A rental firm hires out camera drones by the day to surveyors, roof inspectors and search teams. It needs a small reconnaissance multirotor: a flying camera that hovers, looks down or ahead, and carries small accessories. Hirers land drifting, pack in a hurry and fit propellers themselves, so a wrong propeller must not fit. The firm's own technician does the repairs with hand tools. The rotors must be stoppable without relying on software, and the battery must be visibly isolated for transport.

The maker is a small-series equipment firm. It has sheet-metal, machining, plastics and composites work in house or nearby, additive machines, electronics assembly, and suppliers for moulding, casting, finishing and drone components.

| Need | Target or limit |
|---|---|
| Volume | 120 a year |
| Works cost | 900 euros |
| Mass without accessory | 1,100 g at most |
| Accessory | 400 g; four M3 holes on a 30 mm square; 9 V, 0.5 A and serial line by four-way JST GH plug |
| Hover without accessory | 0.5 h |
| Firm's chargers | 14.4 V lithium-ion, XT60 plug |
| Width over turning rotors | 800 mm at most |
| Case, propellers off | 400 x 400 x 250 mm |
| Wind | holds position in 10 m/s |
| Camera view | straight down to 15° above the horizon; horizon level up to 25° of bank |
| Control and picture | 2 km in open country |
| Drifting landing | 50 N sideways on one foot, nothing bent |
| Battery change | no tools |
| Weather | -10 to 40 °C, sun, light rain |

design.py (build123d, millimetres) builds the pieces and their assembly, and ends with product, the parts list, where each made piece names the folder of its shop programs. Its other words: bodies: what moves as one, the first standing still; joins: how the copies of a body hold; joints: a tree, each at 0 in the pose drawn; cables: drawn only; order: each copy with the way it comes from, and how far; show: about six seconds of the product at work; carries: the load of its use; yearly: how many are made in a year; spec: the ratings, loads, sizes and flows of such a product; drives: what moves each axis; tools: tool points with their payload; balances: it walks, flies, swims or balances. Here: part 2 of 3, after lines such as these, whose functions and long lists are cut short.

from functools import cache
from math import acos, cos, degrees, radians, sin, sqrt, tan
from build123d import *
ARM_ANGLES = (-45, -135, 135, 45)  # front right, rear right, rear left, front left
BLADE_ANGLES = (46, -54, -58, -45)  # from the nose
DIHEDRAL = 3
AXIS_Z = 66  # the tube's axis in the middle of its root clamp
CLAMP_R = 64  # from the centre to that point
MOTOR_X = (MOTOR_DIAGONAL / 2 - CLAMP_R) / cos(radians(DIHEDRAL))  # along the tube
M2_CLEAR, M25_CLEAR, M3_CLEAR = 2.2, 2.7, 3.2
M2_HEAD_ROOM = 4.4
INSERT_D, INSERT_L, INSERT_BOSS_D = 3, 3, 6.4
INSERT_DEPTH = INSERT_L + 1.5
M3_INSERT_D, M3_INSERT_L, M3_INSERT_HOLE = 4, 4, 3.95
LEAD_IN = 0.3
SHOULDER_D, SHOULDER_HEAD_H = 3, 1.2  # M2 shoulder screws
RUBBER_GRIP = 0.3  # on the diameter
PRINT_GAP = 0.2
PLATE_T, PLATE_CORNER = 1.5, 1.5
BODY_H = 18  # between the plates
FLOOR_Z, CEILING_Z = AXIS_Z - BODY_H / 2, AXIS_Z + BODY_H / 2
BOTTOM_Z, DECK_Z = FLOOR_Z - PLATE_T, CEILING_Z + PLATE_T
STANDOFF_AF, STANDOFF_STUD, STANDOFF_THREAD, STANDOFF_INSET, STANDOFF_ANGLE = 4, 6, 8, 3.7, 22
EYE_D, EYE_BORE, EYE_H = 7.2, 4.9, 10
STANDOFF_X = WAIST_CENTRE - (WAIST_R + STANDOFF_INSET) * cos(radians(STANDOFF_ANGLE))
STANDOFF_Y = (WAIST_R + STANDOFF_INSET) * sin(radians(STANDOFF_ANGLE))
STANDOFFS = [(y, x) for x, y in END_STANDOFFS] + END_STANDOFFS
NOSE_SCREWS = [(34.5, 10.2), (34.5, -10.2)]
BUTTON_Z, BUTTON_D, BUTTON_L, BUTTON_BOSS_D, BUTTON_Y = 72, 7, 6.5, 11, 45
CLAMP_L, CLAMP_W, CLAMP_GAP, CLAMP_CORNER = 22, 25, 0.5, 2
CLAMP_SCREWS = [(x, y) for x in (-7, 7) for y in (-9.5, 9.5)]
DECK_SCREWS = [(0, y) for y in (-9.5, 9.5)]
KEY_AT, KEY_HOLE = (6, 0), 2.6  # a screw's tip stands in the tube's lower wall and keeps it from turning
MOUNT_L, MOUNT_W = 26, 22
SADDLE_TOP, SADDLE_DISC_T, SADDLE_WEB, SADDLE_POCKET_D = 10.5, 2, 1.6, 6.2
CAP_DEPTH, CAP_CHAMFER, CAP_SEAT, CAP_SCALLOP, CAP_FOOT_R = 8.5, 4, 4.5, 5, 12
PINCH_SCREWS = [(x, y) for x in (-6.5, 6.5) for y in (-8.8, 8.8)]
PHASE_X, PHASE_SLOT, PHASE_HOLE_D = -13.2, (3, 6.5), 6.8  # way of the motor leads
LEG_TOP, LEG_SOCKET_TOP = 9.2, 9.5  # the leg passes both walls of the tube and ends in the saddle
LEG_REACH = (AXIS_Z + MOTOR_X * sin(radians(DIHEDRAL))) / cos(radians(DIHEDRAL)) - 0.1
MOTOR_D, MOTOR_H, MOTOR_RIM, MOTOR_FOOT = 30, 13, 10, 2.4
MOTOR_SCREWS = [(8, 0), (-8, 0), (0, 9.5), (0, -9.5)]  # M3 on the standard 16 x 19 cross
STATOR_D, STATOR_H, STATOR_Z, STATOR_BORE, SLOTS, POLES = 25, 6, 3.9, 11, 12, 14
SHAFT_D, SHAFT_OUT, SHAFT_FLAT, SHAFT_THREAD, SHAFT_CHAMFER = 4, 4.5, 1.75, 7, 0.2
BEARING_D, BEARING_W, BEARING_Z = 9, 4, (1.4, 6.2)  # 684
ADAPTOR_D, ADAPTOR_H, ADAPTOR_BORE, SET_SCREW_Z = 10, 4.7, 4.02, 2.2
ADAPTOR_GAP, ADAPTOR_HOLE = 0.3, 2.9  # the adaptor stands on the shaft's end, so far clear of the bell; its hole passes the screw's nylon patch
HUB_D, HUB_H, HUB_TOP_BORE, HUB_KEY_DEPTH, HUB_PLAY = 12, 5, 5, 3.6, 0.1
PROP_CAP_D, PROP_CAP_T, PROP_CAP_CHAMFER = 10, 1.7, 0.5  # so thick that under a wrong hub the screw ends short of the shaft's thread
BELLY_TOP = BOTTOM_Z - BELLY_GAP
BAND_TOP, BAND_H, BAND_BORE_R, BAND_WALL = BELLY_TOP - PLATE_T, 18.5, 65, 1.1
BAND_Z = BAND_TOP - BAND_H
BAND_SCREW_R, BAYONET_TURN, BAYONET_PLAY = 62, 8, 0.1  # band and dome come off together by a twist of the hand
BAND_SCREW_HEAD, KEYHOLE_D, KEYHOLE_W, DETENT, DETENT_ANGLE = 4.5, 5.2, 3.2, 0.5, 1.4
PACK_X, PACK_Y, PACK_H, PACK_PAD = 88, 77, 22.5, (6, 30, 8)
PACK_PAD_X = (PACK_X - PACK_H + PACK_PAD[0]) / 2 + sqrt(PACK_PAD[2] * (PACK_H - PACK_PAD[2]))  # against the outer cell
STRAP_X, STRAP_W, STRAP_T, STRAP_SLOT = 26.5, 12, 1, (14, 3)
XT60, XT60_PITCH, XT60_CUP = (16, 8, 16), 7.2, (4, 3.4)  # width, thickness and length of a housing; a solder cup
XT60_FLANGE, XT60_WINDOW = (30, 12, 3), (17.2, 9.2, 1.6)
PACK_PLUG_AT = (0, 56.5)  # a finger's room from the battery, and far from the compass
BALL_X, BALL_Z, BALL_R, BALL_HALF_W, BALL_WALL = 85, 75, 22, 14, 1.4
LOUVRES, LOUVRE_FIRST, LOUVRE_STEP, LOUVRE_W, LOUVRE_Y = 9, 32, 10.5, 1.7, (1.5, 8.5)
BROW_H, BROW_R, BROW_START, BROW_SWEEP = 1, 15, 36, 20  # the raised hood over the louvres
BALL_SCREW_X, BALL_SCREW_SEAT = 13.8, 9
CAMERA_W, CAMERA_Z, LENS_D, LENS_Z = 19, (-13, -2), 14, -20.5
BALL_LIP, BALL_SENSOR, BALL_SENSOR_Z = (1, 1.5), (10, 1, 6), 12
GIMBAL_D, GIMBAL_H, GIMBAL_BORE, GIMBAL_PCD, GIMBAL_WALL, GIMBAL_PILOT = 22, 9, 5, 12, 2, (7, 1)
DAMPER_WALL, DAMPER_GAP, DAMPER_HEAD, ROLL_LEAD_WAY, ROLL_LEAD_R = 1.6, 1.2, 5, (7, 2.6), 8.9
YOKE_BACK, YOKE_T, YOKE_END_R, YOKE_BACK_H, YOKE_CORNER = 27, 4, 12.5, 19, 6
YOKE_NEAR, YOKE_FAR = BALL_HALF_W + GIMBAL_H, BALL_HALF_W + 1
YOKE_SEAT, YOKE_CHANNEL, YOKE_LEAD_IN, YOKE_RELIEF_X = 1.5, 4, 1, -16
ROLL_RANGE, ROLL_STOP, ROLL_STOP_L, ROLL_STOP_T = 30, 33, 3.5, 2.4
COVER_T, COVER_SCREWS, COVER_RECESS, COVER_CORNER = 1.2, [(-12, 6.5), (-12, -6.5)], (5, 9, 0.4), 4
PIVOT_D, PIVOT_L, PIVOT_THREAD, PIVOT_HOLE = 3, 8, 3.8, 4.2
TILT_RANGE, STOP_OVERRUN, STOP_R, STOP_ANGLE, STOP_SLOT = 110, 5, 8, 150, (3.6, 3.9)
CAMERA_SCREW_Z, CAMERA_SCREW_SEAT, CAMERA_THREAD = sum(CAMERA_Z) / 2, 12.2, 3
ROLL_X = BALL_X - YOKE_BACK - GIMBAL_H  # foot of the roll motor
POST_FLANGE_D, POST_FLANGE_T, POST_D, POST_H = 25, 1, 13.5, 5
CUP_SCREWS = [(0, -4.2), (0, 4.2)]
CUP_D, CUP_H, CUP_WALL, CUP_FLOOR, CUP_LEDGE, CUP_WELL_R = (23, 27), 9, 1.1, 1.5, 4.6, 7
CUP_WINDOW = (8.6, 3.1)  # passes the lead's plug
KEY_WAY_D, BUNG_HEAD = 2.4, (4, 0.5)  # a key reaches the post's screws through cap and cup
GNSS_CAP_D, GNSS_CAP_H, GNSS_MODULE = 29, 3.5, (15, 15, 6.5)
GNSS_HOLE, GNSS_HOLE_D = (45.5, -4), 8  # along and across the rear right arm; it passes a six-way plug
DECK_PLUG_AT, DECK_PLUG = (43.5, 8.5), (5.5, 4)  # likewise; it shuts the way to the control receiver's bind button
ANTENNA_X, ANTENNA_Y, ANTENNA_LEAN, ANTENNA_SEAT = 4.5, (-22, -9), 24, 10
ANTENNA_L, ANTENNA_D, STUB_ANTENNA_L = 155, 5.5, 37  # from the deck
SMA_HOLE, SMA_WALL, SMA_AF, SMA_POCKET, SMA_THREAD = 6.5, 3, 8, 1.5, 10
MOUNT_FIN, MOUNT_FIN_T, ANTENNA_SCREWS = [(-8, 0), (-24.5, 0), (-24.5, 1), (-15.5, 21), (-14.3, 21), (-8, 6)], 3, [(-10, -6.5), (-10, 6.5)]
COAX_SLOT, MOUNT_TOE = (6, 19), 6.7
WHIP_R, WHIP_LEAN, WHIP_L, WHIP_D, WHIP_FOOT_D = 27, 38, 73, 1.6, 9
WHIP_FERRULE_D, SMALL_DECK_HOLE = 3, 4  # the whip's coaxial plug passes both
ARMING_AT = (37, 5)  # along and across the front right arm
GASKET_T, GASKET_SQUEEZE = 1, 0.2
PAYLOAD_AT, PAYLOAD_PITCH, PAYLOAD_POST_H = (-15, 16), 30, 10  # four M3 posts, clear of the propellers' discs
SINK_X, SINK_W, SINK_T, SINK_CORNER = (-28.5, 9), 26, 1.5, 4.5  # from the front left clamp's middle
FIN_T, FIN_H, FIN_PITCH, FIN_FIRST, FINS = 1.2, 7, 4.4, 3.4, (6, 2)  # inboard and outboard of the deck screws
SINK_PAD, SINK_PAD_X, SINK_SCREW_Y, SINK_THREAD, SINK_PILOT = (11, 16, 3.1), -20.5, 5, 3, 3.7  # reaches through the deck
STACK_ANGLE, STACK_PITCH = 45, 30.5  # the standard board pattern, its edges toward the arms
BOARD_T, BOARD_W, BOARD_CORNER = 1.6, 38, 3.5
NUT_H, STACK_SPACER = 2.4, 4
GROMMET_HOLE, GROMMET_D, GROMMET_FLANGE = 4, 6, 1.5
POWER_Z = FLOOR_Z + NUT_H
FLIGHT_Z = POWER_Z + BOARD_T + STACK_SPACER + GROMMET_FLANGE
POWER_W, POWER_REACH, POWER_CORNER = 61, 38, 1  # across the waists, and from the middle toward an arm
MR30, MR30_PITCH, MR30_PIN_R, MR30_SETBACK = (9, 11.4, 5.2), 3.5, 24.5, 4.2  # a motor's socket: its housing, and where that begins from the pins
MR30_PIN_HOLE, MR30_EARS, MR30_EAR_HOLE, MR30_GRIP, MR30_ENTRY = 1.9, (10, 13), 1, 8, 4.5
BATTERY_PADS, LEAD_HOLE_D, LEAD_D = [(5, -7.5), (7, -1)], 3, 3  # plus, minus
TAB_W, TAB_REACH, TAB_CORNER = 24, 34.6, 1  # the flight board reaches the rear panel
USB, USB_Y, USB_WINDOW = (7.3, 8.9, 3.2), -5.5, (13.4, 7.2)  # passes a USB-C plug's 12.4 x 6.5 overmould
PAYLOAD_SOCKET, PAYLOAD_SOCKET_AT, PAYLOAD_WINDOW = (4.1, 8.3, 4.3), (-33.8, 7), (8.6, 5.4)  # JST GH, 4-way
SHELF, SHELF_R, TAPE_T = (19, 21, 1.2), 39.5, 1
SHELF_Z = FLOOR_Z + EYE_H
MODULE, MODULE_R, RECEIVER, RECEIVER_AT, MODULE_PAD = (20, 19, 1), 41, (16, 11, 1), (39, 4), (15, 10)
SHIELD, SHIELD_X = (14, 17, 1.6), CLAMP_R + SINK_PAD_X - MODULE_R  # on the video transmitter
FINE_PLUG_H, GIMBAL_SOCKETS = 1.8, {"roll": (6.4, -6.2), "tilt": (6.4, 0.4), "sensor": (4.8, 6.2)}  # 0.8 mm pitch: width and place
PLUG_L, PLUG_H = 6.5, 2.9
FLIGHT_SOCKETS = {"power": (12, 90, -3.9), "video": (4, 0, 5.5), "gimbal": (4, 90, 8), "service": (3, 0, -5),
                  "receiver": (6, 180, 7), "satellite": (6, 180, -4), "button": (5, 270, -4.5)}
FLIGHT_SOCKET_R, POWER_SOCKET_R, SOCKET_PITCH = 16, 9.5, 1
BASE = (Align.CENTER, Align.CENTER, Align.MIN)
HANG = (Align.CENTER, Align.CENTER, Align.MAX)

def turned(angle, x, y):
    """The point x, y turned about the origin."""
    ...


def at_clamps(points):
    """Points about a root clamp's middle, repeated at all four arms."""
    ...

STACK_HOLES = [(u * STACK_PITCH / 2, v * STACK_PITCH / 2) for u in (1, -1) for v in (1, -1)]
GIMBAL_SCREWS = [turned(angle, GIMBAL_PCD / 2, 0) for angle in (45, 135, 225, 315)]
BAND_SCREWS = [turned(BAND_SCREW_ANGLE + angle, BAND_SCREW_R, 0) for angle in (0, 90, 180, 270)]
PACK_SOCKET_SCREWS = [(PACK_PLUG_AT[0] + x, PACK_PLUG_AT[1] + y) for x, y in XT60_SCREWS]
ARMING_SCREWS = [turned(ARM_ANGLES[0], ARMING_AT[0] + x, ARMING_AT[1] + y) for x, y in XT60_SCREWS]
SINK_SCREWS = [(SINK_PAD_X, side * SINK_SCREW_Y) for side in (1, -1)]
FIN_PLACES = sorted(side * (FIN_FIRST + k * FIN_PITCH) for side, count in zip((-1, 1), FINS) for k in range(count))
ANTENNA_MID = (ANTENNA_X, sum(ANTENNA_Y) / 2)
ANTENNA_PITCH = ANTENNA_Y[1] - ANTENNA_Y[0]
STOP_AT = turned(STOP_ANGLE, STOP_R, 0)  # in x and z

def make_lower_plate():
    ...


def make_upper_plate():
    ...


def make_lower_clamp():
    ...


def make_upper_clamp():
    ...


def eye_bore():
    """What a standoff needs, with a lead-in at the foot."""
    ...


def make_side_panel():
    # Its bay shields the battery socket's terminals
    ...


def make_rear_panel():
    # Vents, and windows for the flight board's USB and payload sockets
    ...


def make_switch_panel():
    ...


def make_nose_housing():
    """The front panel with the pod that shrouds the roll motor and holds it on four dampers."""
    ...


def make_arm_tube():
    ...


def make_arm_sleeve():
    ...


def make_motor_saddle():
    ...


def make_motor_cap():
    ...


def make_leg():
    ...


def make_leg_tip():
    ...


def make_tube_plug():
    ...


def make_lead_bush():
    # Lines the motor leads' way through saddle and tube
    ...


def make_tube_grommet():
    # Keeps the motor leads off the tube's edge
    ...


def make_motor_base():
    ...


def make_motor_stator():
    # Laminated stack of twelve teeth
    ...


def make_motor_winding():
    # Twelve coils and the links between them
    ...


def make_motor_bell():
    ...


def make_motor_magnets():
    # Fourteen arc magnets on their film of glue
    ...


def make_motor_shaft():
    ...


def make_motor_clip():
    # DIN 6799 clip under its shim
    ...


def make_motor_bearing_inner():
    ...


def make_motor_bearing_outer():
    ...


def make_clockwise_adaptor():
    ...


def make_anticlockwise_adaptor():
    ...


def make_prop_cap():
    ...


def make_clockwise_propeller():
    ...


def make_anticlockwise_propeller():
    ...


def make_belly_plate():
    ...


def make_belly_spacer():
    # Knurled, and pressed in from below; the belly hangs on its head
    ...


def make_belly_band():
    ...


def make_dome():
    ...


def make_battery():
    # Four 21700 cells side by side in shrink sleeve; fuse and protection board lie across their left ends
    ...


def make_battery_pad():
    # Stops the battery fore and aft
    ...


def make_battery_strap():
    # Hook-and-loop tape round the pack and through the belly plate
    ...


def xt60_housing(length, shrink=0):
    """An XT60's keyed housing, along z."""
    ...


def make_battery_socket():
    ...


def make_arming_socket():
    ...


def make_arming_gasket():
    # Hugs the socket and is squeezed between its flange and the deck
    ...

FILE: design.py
def make_xt60_plug():
    with BuildPart() as plug:
        add(xt60_housing(XT60[2] / 2))
        with Locations((0, 0, -XT60[2] / 2)):
            add(xt60_housing(XT60[2] / 2, 0.98))
        with Locations((0, 0, XT60[2] / 4)), GridLocations(2.5, XT60[1], 4, 2):  # finger grips
            Box(1, 0.8, 5, mode=Mode.SUBTRACT)
    return plug.part


# ================================================================ camera gimbal
@cache
def ball_half(side):
    """Half of the camera ball on the side +y (1) or -y (-1). The lens looks along -z."""
    inner = BALL_HALF_W - GIMBAL_WALL
    face = Plane.XZ if side < 0 else Plane.XZ.rotated((0, 0, 180))  # the split face, its normal into this half
    with BuildPart() as half:
        with BuildSketch():
            Circle(BALL_R)
            Rectangle(BALL_R, BALL_HALF_W, align=(Align.MIN, Align.MIN if side > 0 else Align.MAX), mode=Mode.INTERSECT)
            with BuildSketch(mode=Mode.SUBTRACT):
                Circle(BALL_R - BALL_WALL)
                Rectangle(2 * BALL_R, 2 * inner, mode=Mode.INTERSECT)
        revolve(axis=Axis.Y)
        with BuildSketch(Plane.XY.rotated((0, -BROW_START - BROW_SWEEP, 0))):
            with Locations((BALL_R + BROW_H - BROW_R, 0)):
                Circle(BROW_R)
            Circle(BALL_R - BALL_WALL / 2, mode=Mode.SUBTRACT)
            Rectangle(2 * BALL_R, BALL_HALF_W, align=(Align.MIN, Align.MIN if side > 0 else Align.MAX), mode=Mode.INTERSECT)
        revolve(axis=Axis.Y, revolution_arc=BROW_SWEEP)
        if side < 0:  # a lip centres the other half
            bore, (wall, height) = BALL_R - BALL_WALL, BALL_LIP
            lip = bore - PRINT_GAP
            with BuildSketch():
                Polygon((lip - wall, height), (lip - wall, -wall), (lip, -2 * height), (bore + 0.5, -2 * height), (bore + 0.5, 0), (lip, 0),
                        (lip, height - LEAD_IN), (lip - LEAD_IN, height), align=None)
            revolve(axis=Axis.Y)
        with BuildSketch(face):  # screw bosses and the camera's cradle
            with GridLocations(2 * BALL_SCREW_X, 0, 2, 1):
                Circle(INSERT_BOSS_D / 2)
            with Locations((0, sum(CAMERA_Z) / 2 + 1)), GridLocations(CAMERA_W + 1.2, 0, 2, 1):
                Rectangle(2.8, CAMERA_Z[1] - CAMERA_Z[0] + 2)
        extrude(amount=inner)
        with Locations((0, 0, CAMERA_Z[0] - 0.1)):
            Box(CAMERA_W + 0.2, CAMERA_W + 0.2, CAMERA_Z[1] - CAMERA_Z[0] + 0.2, align=BASE, mode=Mode.SUBTRACT)
        with Locations((0, 0, CAMERA_Z[0])):
            Cylinder(LENS_D / 2 + PRINT_GAP, BALL_R, align=HANG, mode=Mode.SUBTRACT)
        with BuildSketch(face.offset(LOUVRE_Y[0])):
            for k in range(LOUVRES):
                angle = LOUVRE_FIRST - k * LOUVRE_STEP
                with Locations(Rot(Z=angle if side < 0 else 180 - angle) * Pos(BALL_R - 1, 0)):
                    Rectangle(4.4, LOUVRE_W)
        extrude(amount=LOUVRE_Y[1] - LOUVRE_Y[0], mode=Mode.SUBTRACT)
    return half.part


def make_ball_motor_half():
    with BuildPart() as half:
        add(ball_half(-1))
        with BuildSketch(Plane.XZ):
            with GridLocations(2 * BALL_SCREW_X, 0, 2, 1):
                Circle(INSERT_D / 2)
        extrude(amount=INSERT_DEPTH, mode=Mode.SUBTRACT)
        with BuildSketch(Plane.XZ.offset(BALL_HALF_W)):
            Circle((GIMBAL_PILOT[0] + PRINT_GAP) / 2)
            with Locations(*GIMBAL_SCREWS):
                Circle(M2_CLEAR / 2)
        extrude(amount=-GIMBAL_WALL, mode=Mode.SUBTRACT)
    return half.part


def make_ball_pivot_half():
    flat = Plane.XZ.offset(-BALL_HALF_W)
    with BuildPart() as half:
        add(ball_half(1))
        with BuildSketch(flat):  # bosses for the pivot and for the camera's screw
            Circle(M3_INSERT_D)
            with Locations((0, CAMERA_SCREW_Z)):
                Circle(INSERT_BOSS_D / 2 + 0.6)
        extrude(amount=BALL_HALF_W - CAMERA_W / 2)
        with BuildSketch(flat):  # the stop screw runs here, so that the ball can't wind up its cable
            with BuildLine():
                travel = CenterArc((0, 0), STOP_R, STOP_ANGLE + STOP_OVERRUN, -TILT_RANGE - 2 * STOP_OVERRUN)
            SlotArc(travel, STOP_SLOT[0])
        extrude(amount=STOP_SLOT[1], mode=Mode.SUBTRACT)
        with BuildSketch(flat):
            with Locations((0, CAMERA_SCREW_Z)):
                Circle(M2_HEAD_ROOM / 2)
        extrude(amount=BALL_HALF_W - CAMERA_SCREW_SEAT, mode=Mode.SUBTRACT)
        with BuildSketch(flat):
            Circle(M3_INSERT_HOLE / 2)
            with Locations((0, CAMERA_SCREW_Z)):
                Circle(M2_CLEAR / 2)
            with GridLocations(2 * BALL_SCREW_X, 0, 2, 1):
                Circle(M2_CLEAR / 2)
        extrude(amount=BALL_HALF_W, mode=Mode.SUBTRACT)
        with BuildSketch(flat):
            with GridLocations(2 * BALL_SCREW_X, 0, 2, 1):
                Circle(M2_HEAD_ROOM / 2)
        extrude(amount=BALL_HALF_W - BALL_SCREW_SEAT, mode=Mode.SUBTRACT)
    return half.part


def make_camera():
    with BuildPart() as camera:
        with Locations((0, 0, CAMERA_Z[0])):
            Box(CAMERA_W, CAMERA_W, CAMERA_Z[1] - CAMERA_Z[0], align=BASE)
            Cylinder(LENS_D / 2, CAMERA_Z[0] - LENS_Z, align=HANG)
        with Locations((0, 0, LENS_Z)):
            Cylinder(LENS_D / 2 - 1.5, 1.5, align=BASE, mode=Mode.SUBTRACT)
        with Locations((0, 0, CAMERA_Z[1])):  # its socket
            Box(8, 4, PLUG_H, align=BASE)
        with Locations((0, 0, CAMERA_SCREW_Z)), GridLocations(0, CAMERA_W - CAMERA_THREAD, 1, 2):  # an M2 hole in each side, as 19 mm cameras have
            Cylinder(2 / 2, CAMERA_THREAD, rotation=(90, 0, 0), mode=Mode.SUBTRACT)
    return camera.part


def make_ball_sensor():
    # Gyroscope and accelerometer, by which the controller steadies the camera itself
    with BuildPart() as sensor:
        Box(*BALL_SENSOR, align=(Align.CENTER, Align.MIN, Align.CENTER))
        with Locations((2.5, BALL_SENSOR[1], 0)):
            Box(3, 0.8, 3, align=(Align.CENTER, Align.MIN, Align.CENTER))
        with Locations((-3, BALL_SENSOR[1], 0)):  # its socket
            Box(3.4, FINE_PLUG_H, GIMBAL_SOCKETS["sensor"][0], align=(Align.CENTER, Align.MIN, Align.CENTER))
    return sensor.part


def make_camera_lens():
    with BuildPart() as lens:
        with Locations((0, 0, LENS_Z + 0.1)):
            Cylinder(LENS_D / 2 - 1.5, 1.4, align=BASE)
        fillet(lens.edges().sort_by(Axis.Z)[0], 1)
    return lens.part


def yoke_side():
    """The cheeks' outline, in x and z."""
    with BuildSketch() as side:
        Circle(YOKE_END_R)
        lean = acos((YOKE_END_R - YOKE_BACK_H / 2) / YOKE_BACK)
        touch = (-YOKE_END_R * cos(lean), YOKE_END_R * sin(lean))
        Polygon(touch, (-YOKE_BACK, YOKE_BACK_H / 2), (-YOKE_BACK, -YOKE_BACK_H / 2), (touch[0], -touch[1]), align=None)
    return side.sketch


def make_yoke():
    back = Plane.YZ.offset(-YOKE_BACK)
    near, far = Plane.XZ.offset(YOKE_NEAR + YOKE_T), Plane.XZ.offset(-YOKE_FAR - YOKE_T)
    with BuildPart() as yoke:
        with BuildSketch() as plan:
            with Locations((-YOKE_BACK, (YOKE_FAR - YOKE_NEAR) / 2)):
                Rectangle(2 * YOKE_BACK, YOKE_NEAR + YOKE_FAR + 2 * YOKE_T, align=(Align.MIN, Align.CENTER))
                chamfer(plan.vertices().group_by(Axis.X)[0], YOKE_CORNER - 1)
            with Locations((YOKE_T - YOKE_BACK, (YOKE_FAR - YOKE_NEAR) / 2)):
                Rectangle(2 * YOKE_BACK, YOKE_NEAR + YOKE_FAR, align=(Align.MIN, Align.CENTER), mode=Mode.SUBTRACT)
            fillet([v for v in plan.vertices() if abs(v.X - YOKE_T + YOKE_BACK) < 0.01], YOKE_CORNER)
        extrude(amount=YOKE_END_R + 1, both=True)
        with BuildSketch(Plane.XZ):
            add(yoke_side())
        extrude(amount=2 * YOKE_BACK, both=True, mode=Mode.INTERSECT)
        tip = [edge for edge in yoke.edges().filter_by(GeomType.CIRCLE) if abs(edge.center().Y - YOKE_FAR) < 0.01]
        chamfer(tip, YOKE_LEAD_IN / 2)
        with BuildSketch(Plane.XZ.offset(YOKE_NEAR)):  # the tilt motor's foot slides into this half-round seat
            add(yoke_side())
            with Locations((-YOKE_T, 0)):
                Rectangle(YOKE_BACK - 2 * YOKE_T, 2 * YOKE_END_R, align=(Align.MAX, Align.CENTER), mode=Mode.INTERSECT)
            Circle((GIMBAL_D + PRINT_GAP) / 2, mode=Mode.SUBTRACT)
        extrude(amount=-YOKE_SEAT)
        corner = (YOKE_RELIEF_X, -YOKE_NEAR - YOKE_T, -(YOKE_END_R + YOKE_BACK_H / 2) / 2)  # relieved to clear the belly at full roll
        split(bisect_by=Plane(corner, z_dir=(-0.45, -sin(radians(ROLL_STOP)), -cos(radians(ROLL_STOP)))), keep=Keep.BOTTOM)
        with BuildSketch(back):
            Circle(GIMBAL_D / 2 + 0.5)
        extrude(amount=YOKE_T)
        with BuildSketch(back):
            Circle((GIMBAL_PILOT[0] + PRINT_GAP) / 2)
            with Locations(*GIMBAL_SCREWS):
                Circle(M2_CLEAR / 2)
        extrude(amount=YOKE_T, mode=Mode.SUBTRACT)
        with BuildSketch(back.offset(GIMBAL_WALL)):
            with Locations(*GIMBAL_SCREWS):
                Circle(M2_HEAD_ROOM / 2)
        extrude(amount=YOKE_T, mode=Mode.SUBTRACT)
        with BuildSketch():  # cable channel from the roll motor into the cheek
            x = GIMBAL_WALL - 0.6 - YOKE_BACK
            Polygon((x, 0), (x, -19), (-19.5, -YOKE_NEAR - 2), (-19.5, -YOKE_NEAR - YOKE_T), (-14, -YOKE_NEAR - YOKE_T), (-14, -YOKE_NEAR),
                    (-10, -YOKE_NEAR), (-10, 0), align=None)
        extrude(amount=YOKE_CHANNEL / 2, both=True, mode=Mode.SUBTRACT)
        with BuildSketch(near):  # room for screw heads and cable under the cover
            Circle(GIMBAL_PCD / 2 + M2_HEAD_ROOM / 2)
            Rectangle(15, YOKE_CHANNEL, align=(Align.MAX, Align.CENTER))
        extrude(amount=GIMBAL_WALL - YOKE_T, mode=Mode.SUBTRACT)
        with BuildSketch(near):
            Circle(GIMBAL_BORE / 2 + 0.5)
            with Locations(*GIMBAL_SCREWS):
                Circle(M2_CLEAR / 2)
            with Locations(*COVER_SCREWS):
                Circle(INSERT_D / 2)
        extrude(amount=-YOKE_T - 1, mode=Mode.SUBTRACT)
        with BuildSketch(far):  # the ball runs on its motor's bearings alone; the pivot screw stands free here, and takes a crash's load
            Circle(PIVOT_HOLE / 2)
            with Locations(STOP_AT):
                Circle(M3_INSERT_HOLE / 2)
        extrude(amount=YOKE_T, mode=Mode.SUBTRACT)
    return yoke.part


def make_yoke_cover():
    with BuildPart() as cover:
        with BuildSketch() as outline:
            add(yoke_side())
            with Locations((YOKE_CORNER - 1 - YOKE_BACK, 0)):
                Rectangle(YOKE_BACK, 2 * YOKE_BACK, align=(Align.MAX, Align.CENTER), mode=Mode.SUBTRACT)
            chamfer(outline.vertices().group_by(Axis.X)[0], COVER_CORNER)
        extrude(amount=COVER_T)
        chamfer(cover.faces().sort_by(Axis.Z)[-1].edges(), 0.5)
        with Locations((-18, 0, COVER_T)):
            Box(*COVER_RECESS, align=HANG, mode=Mode.SUBTRACT)
        with Locations(*COVER_SCREWS):
            Hole(M2_CLEAR / 2)
    return cover.part


def make_gimbal_stator():
    # Foot with angle sensor, wound core and bearing boss
    with BuildPart() as stator:
        Cylinder(GIMBAL_D / 2, 2.6, align=BASE)
        with Locations((0, 0, 2.6)):
            Cylinder(GIMBAL_BORE / 2 + 2, 3.6, align=BASE)
            with Locations((0, 0, 0.4)), PolarLocations(6, SLOTS):
                Box(5, 1.7, 3, align=BASE)
        Hole(GIMBAL_BORE / 2 + 0.55)
        with Locations(*GIMBAL_SCREWS):
            Cylinder(2 / 2, 2.6, align=BASE, mode=Mode.SUBTRACT)
    return stator.part


def make_gimbal_rotor():
    with BuildPart() as rotor:
        with Locations((0, 0, GIMBAL_H)):
            Cylinder(GIMBAL_D / 2, GIMBAL_H - 2.9, align=HANG)
        with Locations((0, 0, GIMBAL_H - 2.6)):
            Cylinder(8.8, GIMBAL_H, align=HANG, mode=Mode.SUBTRACT)
        with Locations((0, 0, GIMBAL_H)):
            Cylinder(GIMBAL_BORE / 2 + 0.5, GIMBAL_H - 0.2, align=HANG)
            Cylinder(GIMBAL_PILOT[0] / 2, GIMBAL_PILOT[1], align=BASE)
        chamfer(rotor.edges().sort_by(Axis.Z)[-1], LEAD_IN)
        Hole(GIMBAL_BORE / 2)
        with Locations(*GIMBAL_SCREWS):
            Hole(2 / 2)
    return rotor.part


def make_pivot_screw():
    # ISO 2342: headless, its plain shank in the yoke's far cheek
    with BuildPart() as part:
        add(dowel(PIVOT_D, PIVOT_L))
        Box(0.5, PIVOT_D, 1, align=BASE, mode=Mode.SUBTRACT)
    return part.part


# ================================================================ on the deck
def make_satellite_post():
    with BuildPart() as post:
        Cylinder(POST_FLANGE_D / 2, POST_FLANGE_T, align=BASE)
        Cylinder(POST_D / 2, POST_H, align=BASE)
        with Locations(*DECK_SCREWS):
            Hole(M25_CLEAR / 2)
        with Locations(*CUP_SCREWS):
            Hole(2 / 2)
    return post.part


def make_satellite_cup():
    low, high = CUP_D[0] / 2, CUP_D[1] / 2
    with BuildPart() as cup:
        with BuildSketch(Plane.XZ):
            Polygon((0, 0), (low, 0), (high, CUP_H - 2), (high, CUP_H), (high - CUP_WALL, CUP_H), (high - CUP_WALL, CUP_H - 2),
                    (low, CUP_LEDGE), (CUP_WELL_R, CUP_LEDGE), (CUP_WELL_R, CUP_FLOOR), (0, CUP_FLOOR), align=None)
        revolve(axis=Axis.Z)
        with Locations(*CUP_SCREWS):
            Hole(M2_CLEAR / 2)
        with Locations(*DECK_SCREWS):
            Hole(KEY_WAY_D / 2)
        with Locations((0, 0, CUP_FLOOR)):
            Box(high, *CUP_WINDOW, align=(Align.MAX, Align.CENTER, Align.MIN), mode=Mode.SUBTRACT)
    return cup.part


def make_satellite_cap():
    with BuildPart() as cap:
        Cylinder(GNSS_CAP_D / 2, GNSS_CAP_H, align=BASE)
        chamfer(cap.edges().sort_by(Axis.Z)[-1], 1.2)
        Cylinder(CUP_D[1] / 2 - CUP_WALL - 0.1, 1.5, align=HANG)
        with Locations((0, 0, GNSS_CAP_H - 1.2)):
            Cylinder(CUP_D[1] / 2 - 2 * CUP_WALL, GNSS_CAP_H + 1, align=HANG, mode=Mode.SUBTRACT)
        with Locations(*DECK_SCREWS):
            Hole(KEY_WAY_D / 2)
    return cap.part


def make_cap_bung():
    # Shuts a key way against rain
    with BuildPart() as bung:
        Cylinder(BUNG_HEAD[0] / 2, BUNG_HEAD[1], align=BASE)
        Cylinder((KEY_WAY_D + RUBBER_GRIP) / 2, 2, align=HANG)
    return bung.part


def make_deck_plug():
    with BuildPart() as plug:
        Cylinder(DECK_PLUG[0] / 2, DECK_PLUG[1], align=BASE)
        fillet(plug.edges().sort_by(Axis.Z)[-1], 1.5)
        Cylinder(SMALL_DECK_HOLE / 2, PLATE_T, align=HANG)
        with Locations((0, 0, -PLATE_T)):  # its bead springs out under the deck
            Cone(SMALL_DECK_HOLE / 2 - LEAD_IN, SMALL_DECK_HOLE / 2 + 0.5, 1.2, align=HANG)
    return plug.part


def make_satellite_receiver():
    # Shielded board under a ceramic patch
    with BuildPart() as module:
        Box(*GNSS_MODULE[:2], GNSS_MODULE[2] - 4, align=BASE)
        Box(GNSS_MODULE[0] - 1.5, GNSS_MODULE[1] - 1.5, GNSS_MODULE[2], align=BASE)
        with Locations((-4.6, 0)):  # six-way socket
            Box(4.4, 8, PLUG_H, align=HANG)
    return module.part


def sink_outline():
    with BuildSketch() as outline:
        with Locations((sum(SINK_X) / 2, 0)):
            Rectangle(SINK_X[1] - SINK_X[0], SINK_W)
        chamfer(outline.vertices().group_by(Axis.X)[0], SINK_CORNER)
    return outline.sketch


def sink_pad_outline():
    with BuildSketch() as outline:
        with Locations((SINK_PAD_X, 0)):
            RectangleRounded(*SINK_PAD[:2], 2)
    return outline.sketch


def make_heat_sink():
    # On the deck, in the open air: 40 cm2 take the video transmitter's 2.5 W with a rise of 25 K in flight and 50 K at rest
    with BuildPart() as sink:
        extrude(sink_outline(), amount=SINK_T)
        with BuildSketch(Plane.XY.offset(SINK_T)):
            with Locations(*[(x, 0) for x in FIN_PLACES]):
                Rectangle(FIN_T, SINK_W)
            add(sink_outline(), mode=Mode.INTERSECT)
        extrude(amount=FIN_H)
        extrude(sink_pad_outline(), amount=-SINK_PAD[2])
        with Locations(*DECK_SCREWS):
            Hole(M25_CLEAR / 2)
        with Locations(*[(x, y, -SINK_PAD[2]) for x, y in SINK_SCREWS]):
            Cylinder(2 / 2, SINK_THREAD, align=BASE, mode=Mode.SUBTRACT)
            Cylinder(1.6 / 2, SINK_PILOT, align=BASE, mode=Mode.SUBTRACT)
    return sink.part


def make_antenna_mount():
    """A hollow wedge for two SMA sockets, with a fin behind the long antenna."""
    seat = Plane.XY.rotated((0, -ANTENNA_LEAN, 0)).offset(ANTENNA_SEAT)
    with BuildPart() as mount:
        with BuildSketch(seat):
            RectangleRounded(13, ANTENNA_PITCH + 13, 3)
        extrude(amount=-2 * ANTENNA_SEAT)
        with BuildSketch():
            with Locations(*ANTENNA_SCREWS):
                Circle(INSERT_BOSS_D / 2)
                Rectangle(4, INSERT_BOSS_D, align=(Align.MIN, Align.CENTER))
        extrude(amount=INSERT_DEPTH + 1)
        with BuildSketch(Plane.XZ.offset((ANTENNA_PITCH - MOUNT_FIN_T) / 2)):
            Polygon(*MOUNT_FIN, align=None)
        extrude(amount=MOUNT_FIN_T)
        split(bisect_by=Plane.XY)
        split(bisect_by=Plane.YZ.offset(MOUNT_TOE), keep=Keep.BOTTOM)
        with BuildSketch(seat.offset(-SMA_WALL - SMA_POCKET)):
            RectangleRounded(10, ANTENNA_PITCH + 10, 2)
        extrude(amount=-2 * ANTENNA_SEAT, mode=Mode.SUBTRACT)
        with BuildSketch(seat.offset(-SMA_WALL)):  # the sockets can't turn with their antennas
            with GridLocations(0, ANTENNA_PITCH, 1, 2):
                RegularPolygon((SMA_AF + 0.3) / 2, 6, major_radius=False, rotation=30)
        extrude(amount=-SMA_POCKET, mode=Mode.SUBTRACT)
        with BuildSketch(seat):
            with GridLocations(0, ANTENNA_PITCH, 1, 2):
                Circle(SMA_HOLE / 2)
        extrude(amount=-SMA_WALL, mode=Mode.SUBTRACT)
        with Locations(*ANTENNA_SCREWS):
            Cylinder(INSERT_D / 2, INSERT_DEPTH, align=BASE, mode=Mode.SUBTRACT)
    return mount.part


def make_sma_socket():
    # SMA bulkhead socket, 1/4-36 thread; z = 0 is the flange's face
    with BuildPart() as socket:
        with BuildSketch():
            RegularPolygon(SMA_AF / 2, 6, major_radius=False, rotation=30)
        extrude(amount=-2)
        Cylinder(6.35 / 2, SMA_THREAD, align=BASE)
        Cylinder(1.5, 4, align=HANG)
    return socket.part


def make_sma_nut():
    with BuildPart() as nut:
        with BuildSketch():
            RegularPolygon(SMA_AF / 2, 6, major_radius=False, rotation=30)
            Circle(6.35 / 2, mode=Mode.SUBTRACT)
        extrude(amount=2)
    return nut.part


ANTENNA_FOOT = ANTENNA_SEAT + 2.5  # where an antenna's coupling begins, along its axis


def make_long_antenna():
    length = ANTENNA_L - ANTENNA_FOOT
    with BuildPart() as antenna:
        with BuildSketch(Plane.XZ):
            Polygon((0, 4.5), (6.35 / 2, 4.5), (6.35 / 2, 0), (4.3, 0), (4.3, 11), (ANTENNA_D / 2 + 0.2, 15),
                    (ANTENNA_D / 2 - 0.2, length), (0, length), align=None)
        revolve(axis=Axis.Z)
        fillet(antenna.edges().sort_by(Axis.Z)[-1], 2)
    return antenna.part


def make_stub_antenna():
    length = STUB_ANTENNA_L - ANTENNA_FOOT
    with BuildPart() as antenna:
        with BuildSketch(Plane.XZ):
            Polygon((0, 4.5), (6.35 / 2, 4.5), (6.35 / 2, 0), (3.9, 0), (3.9, 5), (1.3, 7), (1.3, length - 7), (2.8, length - 5.5),
                    (2.8, length), (0, length), align=None)
        revolve(axis=Axis.Z)
        fillet(antenna.edges().sort_by(Axis.Z)[-1], 2)
    return antenna.part


def make_whip_foot():
    # Bonded over the hole in the deck
    with BuildPart() as foot:
        with BuildSketch(Plane.XY.rotated((0, WHIP_LEAN, 0))):
            Circle(3)
        extrude(amount=9, both=True)
        with Locations((1, 0, 0)):
            Cylinder(WHIP_FOOT_D / 2 + 1, 1.5, align=BASE)
        split(bisect_by=Plane.XY)
        with BuildSketch(Plane.XY.rotated((0, WHIP_LEAN, 0))):
            Circle((WHIP_FERRULE_D + PRINT_GAP) / 2)
        extrude(amount=10, both=True, mode=Mode.SUBTRACT)
    return foot.part


def make_whip_antenna():
    with BuildPart() as whip:
        with Locations((0, 0, 2)):
            Cylinder((WHIP_FERRULE_D + 0.1) / 2, 7, align=BASE)
            Cylinder(WHIP_D / 2, WHIP_L - 3, align=BASE)
        with Locations((0, 0, WHIP_L)):
            Cylinder(1.3, 6, align=HANG)
    return whip.part


def make_safety_button():
    with BuildPart() as button:
        Cylinder(BUTTON_D / 2, BUTTON_L, align=HANG)
        Cylinder(BUTTON_D / 2 + 0.8, 0.8, align=BASE)
        Cylinder(BUTTON_D / 2 - 0.8, 2.2, align=BASE)
        fillet(button.edges().sort_by(Axis.Z)[-1], 1)
    return button.part


# ================================================================ electronics
def power_board_outline():
    with BuildSketch() as outline:
        Rectangle(POWER_W, POWER_W, rotation=-STACK_ANGLE)
        Rectangle(2 * POWER_REACH, 2 * POWER_REACH, mode=Mode.INTERSECT)
        fillet(outline.vertices(), POWER_CORNER)
    return outline.sketch


def make_power_board():
    # Carries the four rotors' bridges, one toward each arm
    pins = [(MR30_PIN_R, k * MR30_PITCH) for k in (-1, 0, 1)]
    ears = [(MR30_PIN_R + MR30_EARS[0], side * MR30_EARS[1] / 2) for side in (1, -1)]
    with BuildPart() as board:
        extrude(power_board_outline(), amount=BOARD_T)
        with Locations(*STACK_HOLES):
            Hole(M3_CLEAR / 2)
        with Locations(*BATTERY_PADS):
            Hole(LEAD_HOLE_D / 2)
        for points, d in ((pins, MR30_PIN_HOLE), (ears, MR30_EAR_HOLE)):
            with PolarLocations(0, len(ARM_ANGLES)), Locations(*points):
                Hole(d / 2)
    return board.part


def flight_board_outline():
    with BuildSketch() as outline:
        RectangleRounded(BOARD_W, BOARD_W, BOARD_CORNER)
        with Locations(Rot(Z=180 - STACK_ANGLE)):
            Rectangle(TAB_REACH, TAB_W, align=(Align.MIN, Align.CENTER))
        fillet([v for v in outline.vertices() if abs(abs(turned(STACK_ANGLE, v.X, v.Y)[1]) - TAB_W / 2) < 0.01], TAB_CORNER)
    return outline.sketch


def make_flight_board():
    with BuildPart() as board:
        extrude(flight_board_outline(), amount=BOARD_T)
        with Locations(*STACK_HOLES):
            Hole(GROMMET_HOLE / 2)
    return board.part


def tape(length, width, thickness):
    with BuildPart() as pad:
        with BuildSketch():
            RectangleRounded(length, width, 1)
        extrude(amount=thickness)
    return pad.part


def make_module_pad():
    return tape(*MODULE_PAD, TAPE_T)


def make_module_shelf():
    # Lies on the panels' eyes over a motor's plug; its two cheeks hug the standoffs and the deck holds it down
    x, y = turned(STACK_ANGLE, STANDOFF_X, -STANDOFF_Y)
    with BuildPart() as shelf:
        with BuildSketch():
            with Locations((x, y), (x, -y)):
                Circle(EYE_D / 2)
            with Locations((x, 0)):
                Rectangle(EYE_D, 2 * y - 2, mode=Mode.INTERSECT)
        extrude(amount=BODY_H - EYE_H)
        with BuildSketch():
            with Locations((SHELF_R, 0)):
                RectangleRounded(*SHELF[:2], 2)
            with Locations((x, 0)):
                Rectangle(EYE_D, 2 * y - 2)
        extrude(amount=SHELF[2])
        with Locations((x, y), (x, -y)):
            add(eye_bore(), mode=Mode.SUBTRACT)
    return shelf.part


def grommet(hole, wall, bore):
    with BuildPart() as part:
        with Locations((0, 0, -GROMMET_FLANGE)):
            Cylinder((hole + GROMMET_D - GROMMET_HOLE) / 2, wall + 2 * GROMMET_FLANGE, align=BASE)
        with BuildSketch():
            Circle(hole)
            Circle(hole / 2, mode=Mode.SUBTRACT)
        extrude(amount=wall, mode=Mode.SUBTRACT)
        Hole(bore / 2)
    return part.part


def make_board_grommet():
    return grommet(GROMMET_HOLE, BOARD_T, 3.05)


def make_gimbal_damper():
    # The shoulder screws squeeze each flange by a fifth; on four of these the gimbal nods at about 30 Hz, well under the rotors' 80
    return grommet(GROMMET_HOLE, DAMPER_WALL, SHOULDER_D)


def make_deck_grommet():
    return grommet(GNSS_HOLE_D, PLATE_T, 1.6)


def mr30_nose(shrink):
    """The keyed section in which an MR30 plug enters its socket, in y and z."""
    with BuildSketch() as section:
        with Locations((0, MR30[2] / 2)):
            Rectangle(MR30[1] - 2 * shrink, MR30[2] - 2 * shrink)
        chamfer(section.vertices().group_by(Axis.X)[-1], 1.2 - shrink / 2)
    return section.sketch


def make_motor_socket():
    # MR30 for a board, mouth toward +x, its pins clipped under the board
    with BuildPart() as socket:
        with Locations((MR30_SETBACK, 0)):
            Box(*MR30, align=(Align.MIN, Align.CENTER, Align.MIN))
        with Locations((MR30_EARS[0], 0)):
            Box(2, MR30_EARS[1] + 2, 1.5, align=BASE)
        with Locations((0, 0, MR30[2] / 2)), GridLocations(0, MR30_PITCH, 1, 3):
            Cylinder(0.8, MR30[2] / 2 + BOARD_T + 0.8, align=HANG)
            Box(MR30_SETBACK + 0.5, 1.4, 1.4, align=(Align.MIN, Align.CENTER, Align.CENTER))
        with BuildSketch(Plane.YZ.offset(MR30_SETBACK + MR30[0])):
            add(mr30_nose(0.7))
        extrude(amount=-MR30_ENTRY, mode=Mode.SUBTRACT)
    return socket.part


def make_motor_plug():
    with BuildPart() as plug:
        with BuildSketch(Plane.YZ):
            add(mr30_nose(0.2))
        extrude(amount=MR30_GRIP)
        with BuildSketch(Plane.YZ):
            add(mr30_nose(0.68))
        extrude(amount=-MR30_ENTRY)
    return plug.part


def make_usb_socket():
    # USB-C, its mouth at x = 0
    with BuildPart() as socket:
        with BuildSketch(Plane.YZ):
            with Locations((0, USB[2] / 2)):
                RectangleRounded(USB[1], USB[2], 1.3)
        extrude(amount=USB[0])
        with BuildSketch(Plane.YZ):
            with Locations((0, USB[2] / 2)):
                SlotOverall(8.3, 2.6)
                Rectangle(6.7, 0.7, mode=Mode.SUBTRACT)
        extrude(amount=6.2, mode=Mode.SUBTRACT)
    return socket.part

def make_payload_socket():
    # JST GH, its mouth at x = 0
    with BuildPart() as socket:
        Box(*PAYLOAD_SOCKET, align=(Align.MIN, Align.CENTER, Align.MIN))
        with Locations((0, 0, PAYLOAD_SOCKET[2] / 2)):
            Box(6, 6.4, 3, mode=Mode.SUBTRACT)
    return socket.part


def socket_with_plug(pins):
    """JST SH side-entry socket with its keyed plug in, mouth toward +x."""
    with BuildPart() as plug:
        Box(PLUG_L - 2, pins + 2, PLUG_H, align=BASE)
        with Locations((PLUG_L / 2 - 1, 0, 0.2)):
            Box(2, pins + 1, PLUG_H - 0.4, align=(Align.MIN, Align.CENTER, Align.MIN))
    return plug.part


def make_video_transmitter():
    with BuildPart() as module:
        Box(*MODULE, align=BASE)
        with Locations((SHIELD_X, 0, MODULE[2])):  # its case lies on the heat sink, with paste between
            Box(*SHIELD, align=BASE)
            with GridLocations(0, 2 * SINK_SCREW_Y, 1, 2):
                Hole(M2_CLEAR / 2)
        with Locations((-7.8, 0, MODULE[2])), GridLocations(0, 11, 1, 2):  # sockets for camera and supply
            Box(4.4, 6.5, PLUG_H, align=BASE)
        with Locations((-7.8, 0, MODULE[2])):
            Cylinder(1.2, 2, align=BASE)
    return module.part


def make_gimbal_controller():
    with BuildPart() as module:
        Box(*MODULE, align=BASE)
        with Locations((6.5, 0, MODULE[2])), GridLocations(0, 9, 1, 2):  # two motor drivers
            Box(5, 5, 1, align=BASE)
        with Locations((-0.5, -3.5, MODULE[2])):
            Box(7, 7, 1, align=BASE)
        with Locations((-1, GIMBAL_SOCKETS["sensor"][1], MODULE[2])):  # supply and serial line
            Box(4.4, 5.8, PLUG_H, align=BASE)
        for width, y in GIMBAL_SOCKETS.values():
            with Locations((-MODULE[0] / 2, y, MODULE[2])):
                Box(3.4, width, FINE_PLUG_H, align=(Align.MIN, Align.CENTER, Align.MIN))
    return module.part


def make_control_receiver():
    with BuildPart() as module:
        Box(*RECEIVER, align=BASE)
        with Locations((2.5, 0, RECEIVER[2])):
            Box(9, 9, 1.6, align=BASE)
        with Locations((-5.8, 0, RECEIVER[2])):
            Box(4.4, 5.5, PLUG_H, align=BASE)
            with GridLocations(0, 8.4, 1, 2):  # antenna sockets
                Cylinder(1.1, 1.8, align=BASE)
    return module.part


# ================================================================ standard parts
def screw(d, length, head_d, head_h, key, crown):
    """A screw whose head narrows to the diameter crown; key is its socket's width."""
    with BuildPart() as part:
        with BuildSketch(Plane.XZ):
            shoulder = head_h - min(0.6 * head_h, (head_d - crown) * 0.6)
            Polygon((0, -length), (0.38 * d, -length), (d / 2, 0.12 * d - length), (d / 2, 0), (head_d / 2, 0), (head_d / 2, shoulder),
                    (crown / 2, head_h), (0, head_h), align=None)
        revolve(axis=Axis.Z)
        with BuildSketch(Plane.XY.offset(head_h)):
            RegularPolygon(key / 2, 6, major_radius=False)
        extrude(amount=-0.6 * head_h, mode=Mode.SUBTRACT)
    return part.part


def button_screw(d, length):
    """ISO 7380"""
    return screw(d, length, *{2.5: (4.7, 1.4, 1.5, 1.9), 3: (5.7, 1.65, 2, 2.4)}[d])


def cap_screw(length):
    """ISO 4762 M2"""
    return screw(2, length, 3.8, 2, 1.5, 3.5)


def pan_screw(length):
    """ISO 7045 M2"""
    return screw(2, length, 4, 1.6, 1.2, 2.4)


def shoulder_screw(shoulder, thread, head_d):
    """M2, its shoulder ending at z = 0."""
    with BuildPart() as part:
        with Locations((0, 0, shoulder)):
            add(screw(2, shoulder + thread, head_d, SHOULDER_HEAD_H, 1.5, head_d - 0.6))
        Cylinder(SHOULDER_D / 2, shoulder, align=BASE)
    return part.part


def make_standoff():
    # Its stud passes the lower plate and draws up the belly
    with BuildPart() as standoff:
        with BuildSketch():
            RegularPolygon(STANDOFF_AF / 2, 6, major_radius=False)
        extrude(amount=BODY_H)
        Cylinder(2.5 / 2, STANDOFF_STUD, align=HANG)
        with Locations((0, 0, BODY_H)):
            Hole(2.5 / 2, STANDOFF_THREAD)
    return standoff.part


def set_screw(d, length, key):
    """ISO 4026"""
    with BuildPart() as part:
        Cylinder(d / 2, length, align=HANG)
        with BuildSketch():
            RegularPolygon(key / 2, 6, major_radius=False)
        extrude(amount=-1.2, mode=Mode.SUBTRACT)
    return part.part


def m3_hexagon(height):
    with BuildPart() as part:
        with BuildSketch():
            RegularPolygon(5.5 / 2, 6, major_radius=False)
            Circle(3 / 2, mode=Mode.SUBTRACT)
        extrude(amount=height)
    return part.part


def make_stack_nut():
    with BuildPart() as nut:
        add(m3_hexagon(NUT_H))
        Cylinder(2.6, 4, align=BASE)
        Hole(3 / 2)
    return nut.part


def heat_insert(thread, d, length):
    with BuildPart() as insert:
        Cylinder(d / 2, length, align=HANG)
        Hole(thread / 2)
    return insert.part


def dowel(d, length):
    with BuildPart() as pin:
        Cylinder(d / 2, length, align=BASE)
        chamfer(pin.edges().filter_by(GeomType.CIRCLE), d / 10)
    return pin.part


# ================================================================ places
FLIP = Rot(180, 0, 0)
ALONG_X, AGAINST_X, ALONG_Y, AGAINST_Y = Rot(0, 90, 0), Rot(0, -90, 0), Rot(-90, 0, 0), Rot(90, 0, 0)  # where a piece's z points
LOBES = [Rot(Z=angle) for angle in ARM_ANGLES]
ARMS = [lobe * Pos(CLAMP_R, 0, AXIS_Z) * Rot(Y=-DIHEDRAL) for lobe in LOBES]
TIPS = [arm * Pos(MOTOR_X, 0, 0) for arm in ARMS]
MOTORS = [tip * Pos(0, 0, SADDLE_TOP) for tip in TIPS]
ROTORS = [motor * Rot(Z=blade - arm) for motor, blade, arm in zip(MOTORS, BLADE_ANGLES, ARM_ANGLES)]
ADAPTORS = [rotor * Pos(0, 0, MOTOR_H + ADAPTOR_GAP) for rotor in ROTORS]
HUBS = [adaptor * Pos(0, 0, ADAPTOR_H) for adaptor in ADAPTORS]
STACK = Rot(Z=STACK_ANGLE)
BALL = Pos(BALL_X, 0, BALL_Z)
ROLL = Pos(ROLL_X, 0, BALL_Z) * ALONG_X
TILT = BALL * Pos(0, -YOKE_NEAR, 0) * ALONG_Y
COVER = BALL * Pos(0, -YOKE_NEAR - YOKE_T, 0) * AGAINST_Y
STOP = BALL * Pos(STOP_AT[0], YOKE_FAR + YOKE_T, STOP_AT[1]) * ALONG_Y
PIVOT = BALL * Pos(0, BALL_HALF_W - PIVOT_THREAD + PIVOT_L, 0) * AGAINST_Y
POST = LOBES[1] * Pos(CLAMP_R, 0, DECK_Z)
CUP = POST * Pos(0, 0, POST_H)
ANTENNAS = [Pos(ANTENNA_X, y, DECK_Z) * Rot(Y=-ANTENNA_LEAN) for y in ANTENNA_Y]
WHIP = LOBES[3] * Pos(WHIP_R, 0, DECK_Z)
SINK = LOBES[3] * Pos(CLAMP_R, 0, DECK_Z)
VIDEO = LOBES[3] * Pos(MODULE_R, 0, DECK_Z - SINK_PAD[2] - SHIELD[2] - MODULE[2])
GASKET = LOBES[0] * Pos(*ARMING_AT, CEILING_Z - GASKET_T + GASKET_SQUEEZE)
ARMING = GASKET * Pos(0, 0, XT60[2] - XT60_FLANGE[2])
PACK_PLUG = Pos(*PACK_PLUG_AT, BAND_TOP) * Rot(Y=180)
BUTTON = Pos(0, -BUTTON_Y, BUTTON_Z) * AGAINST_Y
BALL_SENSOR_AT = BALL * Pos(0, GIMBAL_WALL - BALL_HALF_W, BALL_SENSOR_Z)
MOTOR_SOCKETS = [lobe * Pos(MR30_PIN_R, 0, POWER_Z + BOARD_T) for lobe in LOBES]
MOTOR_PLUGS = [socket * Pos(MR30_SETBACK + MR30[0], 0, 0) for socket in MOTOR_SOCKETS]
SHELVES = [LOBES[k] * Pos(0, 0, SHELF_Z) for k in (2, 1)]
MODULES = [shelf * Pos(*at, SHELF[2]) for shelf, at in zip(SHELVES, ((MODULE_R, 0), RECEIVER_AT))]
SOCKETS = {name: STACK * Rot(Z=edge) * Pos(FLIGHT_SOCKET_R, along, FLIGHT_Z + BOARD_T) for name, (_, edge, along) in FLIGHT_SOCKETS.items()}
POWER_SOCKET = STACK * Rot(Z=FLIGHT_SOCKETS["power"][1]) * Pos(POWER_SOCKET_R, FLIGHT_SOCKETS["power"][2], POWER_Z + BOARD_T)


def places(points, z, frame=Location()):
    return [frame * Pos(x, y, z) for x, y in points]


if __name__ == "__main__":
    lower_clamp, upper_clamp, standoff, belly_spacer = make_lower_clamp(), make_upper_clamp(), make_standoff(), make_belly_spacer()
    tube, sleeve, saddle, motor_cap, leg = make_arm_tube(), make_arm_sleeve(), make_motor_saddle(), make_motor_cap(), make_leg()
    leg_tip, tube_plug, tube_grommet, lead_bush = make_leg_tip(), make_tube_plug(), make_tube_grommet(), make_lead_bush()
    base, stator, winding, bell, magnets = make_motor_base(), make_motor_stator(), make_motor_winding(), make_motor_bell(), make_motor_magnets()
    shaft, clip, inner_ring, outer_ring = make_motor_shaft(), make_motor_clip(), make_motor_bearing_inner(), make_motor_bearing_outer()
    clockwise_adaptor, anticlockwise_adaptor = make_clockwise_adaptor(), make_anticlockwise_adaptor()
    clockwise, anticlockwise, prop_cap = make_clockwise_propeller(), make_anticlockwise_propeller(), make_prop_cap()
    gimbal_stator, gimbal_rotor, damper = make_gimbal_stator(), make_gimbal_rotor(), make_gimbal_damper()
    battery_pad, strap, shelf, bung = make_battery_pad(), make_battery_strap(), make_module_shelf(), make_cap_bung()
    motor_socket, motor_plug, module_pad, board_grommet = make_motor_socket(), make_motor_plug(), make_module_pad(), make_board_grommet()
    plug_4, plug_6, plug_12, sma_socket, sma_nut = socket_with_plug(4), socket_with_plug(6), socket_with_plug(12), make_sma_socket(), make_sma_nut()
    insert, m3_insert = heat_insert(2, INSERT_D, INSERT_L), heat_insert(3, M3_INSERT_D, M3_INSERT_L)
    stud_nut, stack_spacer, stack_nut, payload_post = m3_hexagon(NUT_H), m3_hexagon(STACK_SPACER), make_stack_nut(), m3_hexagon(PAYLOAD_POST_H)
    clamp_screw, deck_screw, prop_screw, m25x5, m25x4 = (button_screw(2.5, length) for length in (16, 8, 10, 5, 4))
    motor_screw, stack_screw, post_screw, pinch_screw = button_screw(3, 4), button_screw(3, 18), button_screw(3, 6), cap_screw(8)
    m2x4, m2x5, m2x12, adaptor_screw = pan_screw(4), pan_screw(5), pan_screw(12), set_screw(2.5, 3, 1.3)
    band_screw = shoulder_screw(PLATE_T + BAYONET_PLAY, INSERT_L, BAND_SCREW_HEAD)
    damper_screw = shoulder_screw(DAMPER_WALL + 2 * DAMPER_GAP, GIMBAL_WALL, DAMPER_HEAD)
    deck_screws = places(at_clamps(DECK_SCREWS), DECK_Z)
    deck_screws[2:4] = places(DECK_SCREWS, POST_FLANGE_T, POST)
    deck_screws[6:8] = places(DECK_SCREWS, SINK_T, SINK)

    assembly = Compound(children=[
        Pos(0, 0, BOTTOM_Z) * make_lower_plate(),  # Lower plate-1
        Pos(0, 0, CEILING_Z) * make_upper_plate(),  # Upper plate-1
        *[arm * lower_clamp for arm in ARMS],  # Lower clamp
        *[arm * upper_clamp for arm in ARMS],  # Upper clamp
        *[at * FLIP * clamp_screw for at in places(at_clamps(CLAMP_SCREWS), BOTTOM_Z)],  # Clamp screw
        *[at * FLIP * m25x5 for at in places(at_clamps([KEY_AT]), BOTTOM_Z)],  # Key screw
        *[at * standoff for at in places(STANDOFFS, FLOOR_Z)],  # Standoff
        *[at * deck_screw for at in deck_screws + places(STANDOFFS, DECK_Z)],  # Deck screw
        Rot(Z=90) * Pos(0, 0, FLOOR_Z) * make_side_panel(),  # Side panel-1
        Rot(Z=180) * Pos(0, 0, FLOOR_Z) * make_rear_panel(),  # Rear panel-1
        Rot(Z=-90) * Pos(0, 0, FLOOR_Z) * make_switch_panel(),  # Switch panel-1
        BUTTON * make_safety_button(),  # Safety button-1
        Pos(0, 0, FLOOR_Z) * make_nose_housing(),  # Nose housing-1
        *[at * FLIP * insert for at in places(NOSE_SCREWS, FLOOR_Z)],  # Nose insert
        *[at * FLIP * m2x5 for at in places(NOSE_SCREWS, BOTTOM_Z)],  # Nose screw

        *[arm * tube for arm in ARMS],  # Arm tube
        *[arm * Pos(CLAMP_L / 2, 0, 0) * ALONG_X * sleeve for arm in ARMS],  # Arm sleeve
        *[arm * Pos(-CLAMP_L / 2, 0, 0) * AGAINST_X * tube_grommet for arm in ARMS],  # Tube grommet
        *[tip * Pos(MOUNT_L / 2, 0, 0) * ALONG_X * tube_plug for tip in TIPS],  # Tube plug
        *[tip * saddle for tip in TIPS],  # Motor saddle
        *[motor * Pos(PHASE_X, 0, 0) * lead_bush for motor in MOTORS],  # Lead bush
        *[tip * motor_cap for tip in TIPS],  # Motor cap
        *[at * FLIP * pinch_screw for tip in TIPS for at in places(PINCH_SCREWS, -CAP_SEAT, tip)],  # Pinch screw
        *[tip * Pos(0, 0, LEG_TOP) * leg for tip in TIPS],  # Leg
        *[tip * Pos(0, 0, -LEG_REACH) * leg_tip for tip in TIPS],  # Leg tip

        *[motor * base for motor in MOTORS],  # Motor base
        *[motor * stator for motor in MOTORS],  # Motor stator
        *[motor * winding for motor in MOTORS],  # Motor winding
        *[motor * Pos(0, 0, z) * outer_ring for motor in MOTORS for z in BEARING_Z],  # Motor bearing outer ring
        *[rotor * Pos(0, 0, z) * inner_ring for rotor in ROTORS for z in BEARING_Z],  # Motor bearing inner ring
        *[rotor * bell for rotor in ROTORS],  # Motor bell
        *[rotor * magnets for rotor in ROTORS],  # Motor magnets
        *[rotor * shaft for rotor in ROTORS],  # Motor shaft
        *[rotor * clip for rotor in ROTORS],  # Motor clip
        *[at * FLIP * motor_screw for motor in MOTORS for at in places(MOTOR_SCREWS, -SADDLE_WEB, motor)],  # Motor screw
        *[at * clockwise_adaptor for at in ADAPTORS[0::2]],  # Clockwise adaptor
        *[at * anticlockwise_adaptor for at in ADAPTORS[1::2]],  # Anticlockwise adaptor
        *[at * Pos(0, SHAFT_FLAT + 3, SET_SCREW_Z) * ALONG_Y * adaptor_screw for at in ADAPTORS],  # Set screw
        *[hub * clockwise for hub in HUBS[0::2]],  # Clockwise propeller
        *[hub * anticlockwise for hub in HUBS[1::2]],  # Anticlockwise propeller
        *[hub * Pos(0, 0, HUB_H) * prop_cap for hub in HUBS],  # Propeller cap
        *[hub * Pos(0, 0, HUB_H + PROP_CAP_T) * prop_screw for hub in HUBS],  # Propeller screw

        Pos(0, 0, BAND_TOP) * make_belly_plate(),  # Belly plate-1
        *[at * belly_spacer for at in places(STANDOFFS, BAND_TOP)],  # Belly spacer
        Pos(0, 0, BAND_Z) * make_belly_band(),  # Belly band-1
        *[at * insert for at in places(BAND_SCREWS, BAND_TOP)],  # Band insert
        *[at * band_screw for at in places(BAND_SCREWS, BAND_TOP)],  # Band screw
        Pos(0, 0, BAND_Z) * make_dome(),  # Dome-1
        Pos(0, 0, BAND_TOP - PACK_H / 2) * make_battery(),  # Battery-1
        *[Pos(x, 0, BAND_TOP - PACK_PAD[2]) * battery_pad for x in (-PACK_PAD_X, PACK_PAD_X)],  # Battery pad
        *[Pos(x, 0, (BELLY_TOP + BAND_TOP - PACK_H) / 2) * strap for x in (-STRAP_X, STRAP_X)],  # Battery strap
        PACK_PLUG * make_battery_socket(),  # Battery socket-1
        *[at * FLIP * m25x4 for at in places(PACK_SOCKET_SCREWS, BAND_TOP)],  # Socket screw
        PACK_PLUG * make_xt60_plug(),  # Battery plug-1

        *[at * gimbal_stator for at in (ROLL, TILT)],  # Gimbal stator
        *[at * gimbal_rotor for at in (ROLL, TILT)],  # Gimbal rotor
        *[at * damper for at in places(GIMBAL_SCREWS, -DAMPER_GAP - DAMPER_WALL, ROLL)],  # Gimbal damper
        *[at * FLIP * damper_screw for at in places(GIMBAL_SCREWS, 0, ROLL)],  # Damper screw
        *[at * FLIP * m2x4 for at in places(GIMBAL_SCREWS, -GIMBAL_WALL, TILT)],  # Stator screw
        *[at * m2x4 for motor in (ROLL, TILT) for at in places(GIMBAL_SCREWS, GIMBAL_H + GIMBAL_WALL, motor)],  # Rotor screw
        BALL * make_yoke(),  # Yoke-1
        COVER * make_yoke_cover(),  # Yoke cover-1
        *[at * insert for at in places(COVER_SCREWS, 0, COVER)],  # Cover insert
        *[at * m2x4 for at in places(COVER_SCREWS, COVER_T, COVER)],  # Cover screw
        PIVOT * make_pivot_screw(),  # Pivot screw-1
        BALL * Pos(0, BALL_HALF_W, 0) * ALONG_Y * m3_insert,  # Pivot insert-1
        STOP * m3_insert,  # Stop insert-1
        STOP * set_screw(3, 8, 1.5),  # Stop screw-1
        BALL * make_ball_motor_half(),  # Ball motor half-1
        BALL * make_ball_pivot_half(),  # Ball pivot half-1
        *[BALL * Pos(x, 0, 0) * ALONG_Y * insert for x in (-BALL_SCREW_X, BALL_SCREW_X)],  # Ball insert
        *[BALL * Pos(x, BALL_SCREW_SEAT, 0) * ALONG_Y * m2x12 for x in (-BALL_SCREW_X, BALL_SCREW_X)],  # Ball screw
        BALL * make_camera(),  # Camera-1
        BALL * make_camera_lens(),  # Camera lens-1
        BALL_SENSOR_AT * make_ball_sensor(),  # Ball sensor-1
        BALL * Pos(0, CAMERA_SCREW_SEAT, CAMERA_SCREW_Z) * ALONG_Y * m2x5,  # Camera screw-1

        POST * make_satellite_post(),  # Satellite post-1
        CUP * make_satellite_cup(),  # Satellite cup-1
        *[at * m2x5 for at in places(CUP_SCREWS, CUP_FLOOR, CUP)],  # Cup screw
        CUP * Pos(0, 0, CUP_LEDGE) * make_satellite_receiver(),  # Satellite receiver-1
        CUP * Pos(0, 0, CUP_H) * make_satellite_cap(),  # Satellite cap-1
        *[at * bung for at in places(DECK_SCREWS, CUP_H + GNSS_CAP_H, CUP)],  # Cap bung
        Pos(*ANTENNA_MID, DECK_Z) * make_antenna_mount(),  # Antenna mount-1
        *[at * Pos(0, 0, ANTENNA_SEAT - SMA_WALL) * sma_socket for at in ANTENNAS],  # Antenna socket
        *[at * Pos(0, 0, ANTENNA_SEAT) * sma_nut for at in ANTENNAS],  # Antenna nut
        ANTENNAS[0] * Pos(0, 0, ANTENNA_FOOT) * make_long_antenna(),  # Long antenna-1
        ANTENNAS[1] * Pos(0, 0, ANTENNA_FOOT) * make_stub_antenna(),  # Video antenna-1
        WHIP * make_whip_foot(),  # Whip foot-1
        WHIP * Rot(Y=WHIP_LEAN) * make_whip_antenna(),  # Whip antenna-1
        LOBES[1] * Pos(*GNSS_HOLE, CEILING_Z) * make_deck_grommet(),  # Deck grommet-1
        LOBES[1] * Pos(*DECK_PLUG_AT, DECK_Z) * make_deck_plug(),  # Deck plug-1
        ARMING * make_arming_socket(),  # Arming socket-1
        ARMING * make_xt60_plug(),  # Arming plug-1
        GASKET * make_arming_gasket(),  # Arming gasket-1
        *[at * m25x5 for at in places(ARMING_SCREWS, DECK_Z)],  # Arming screw
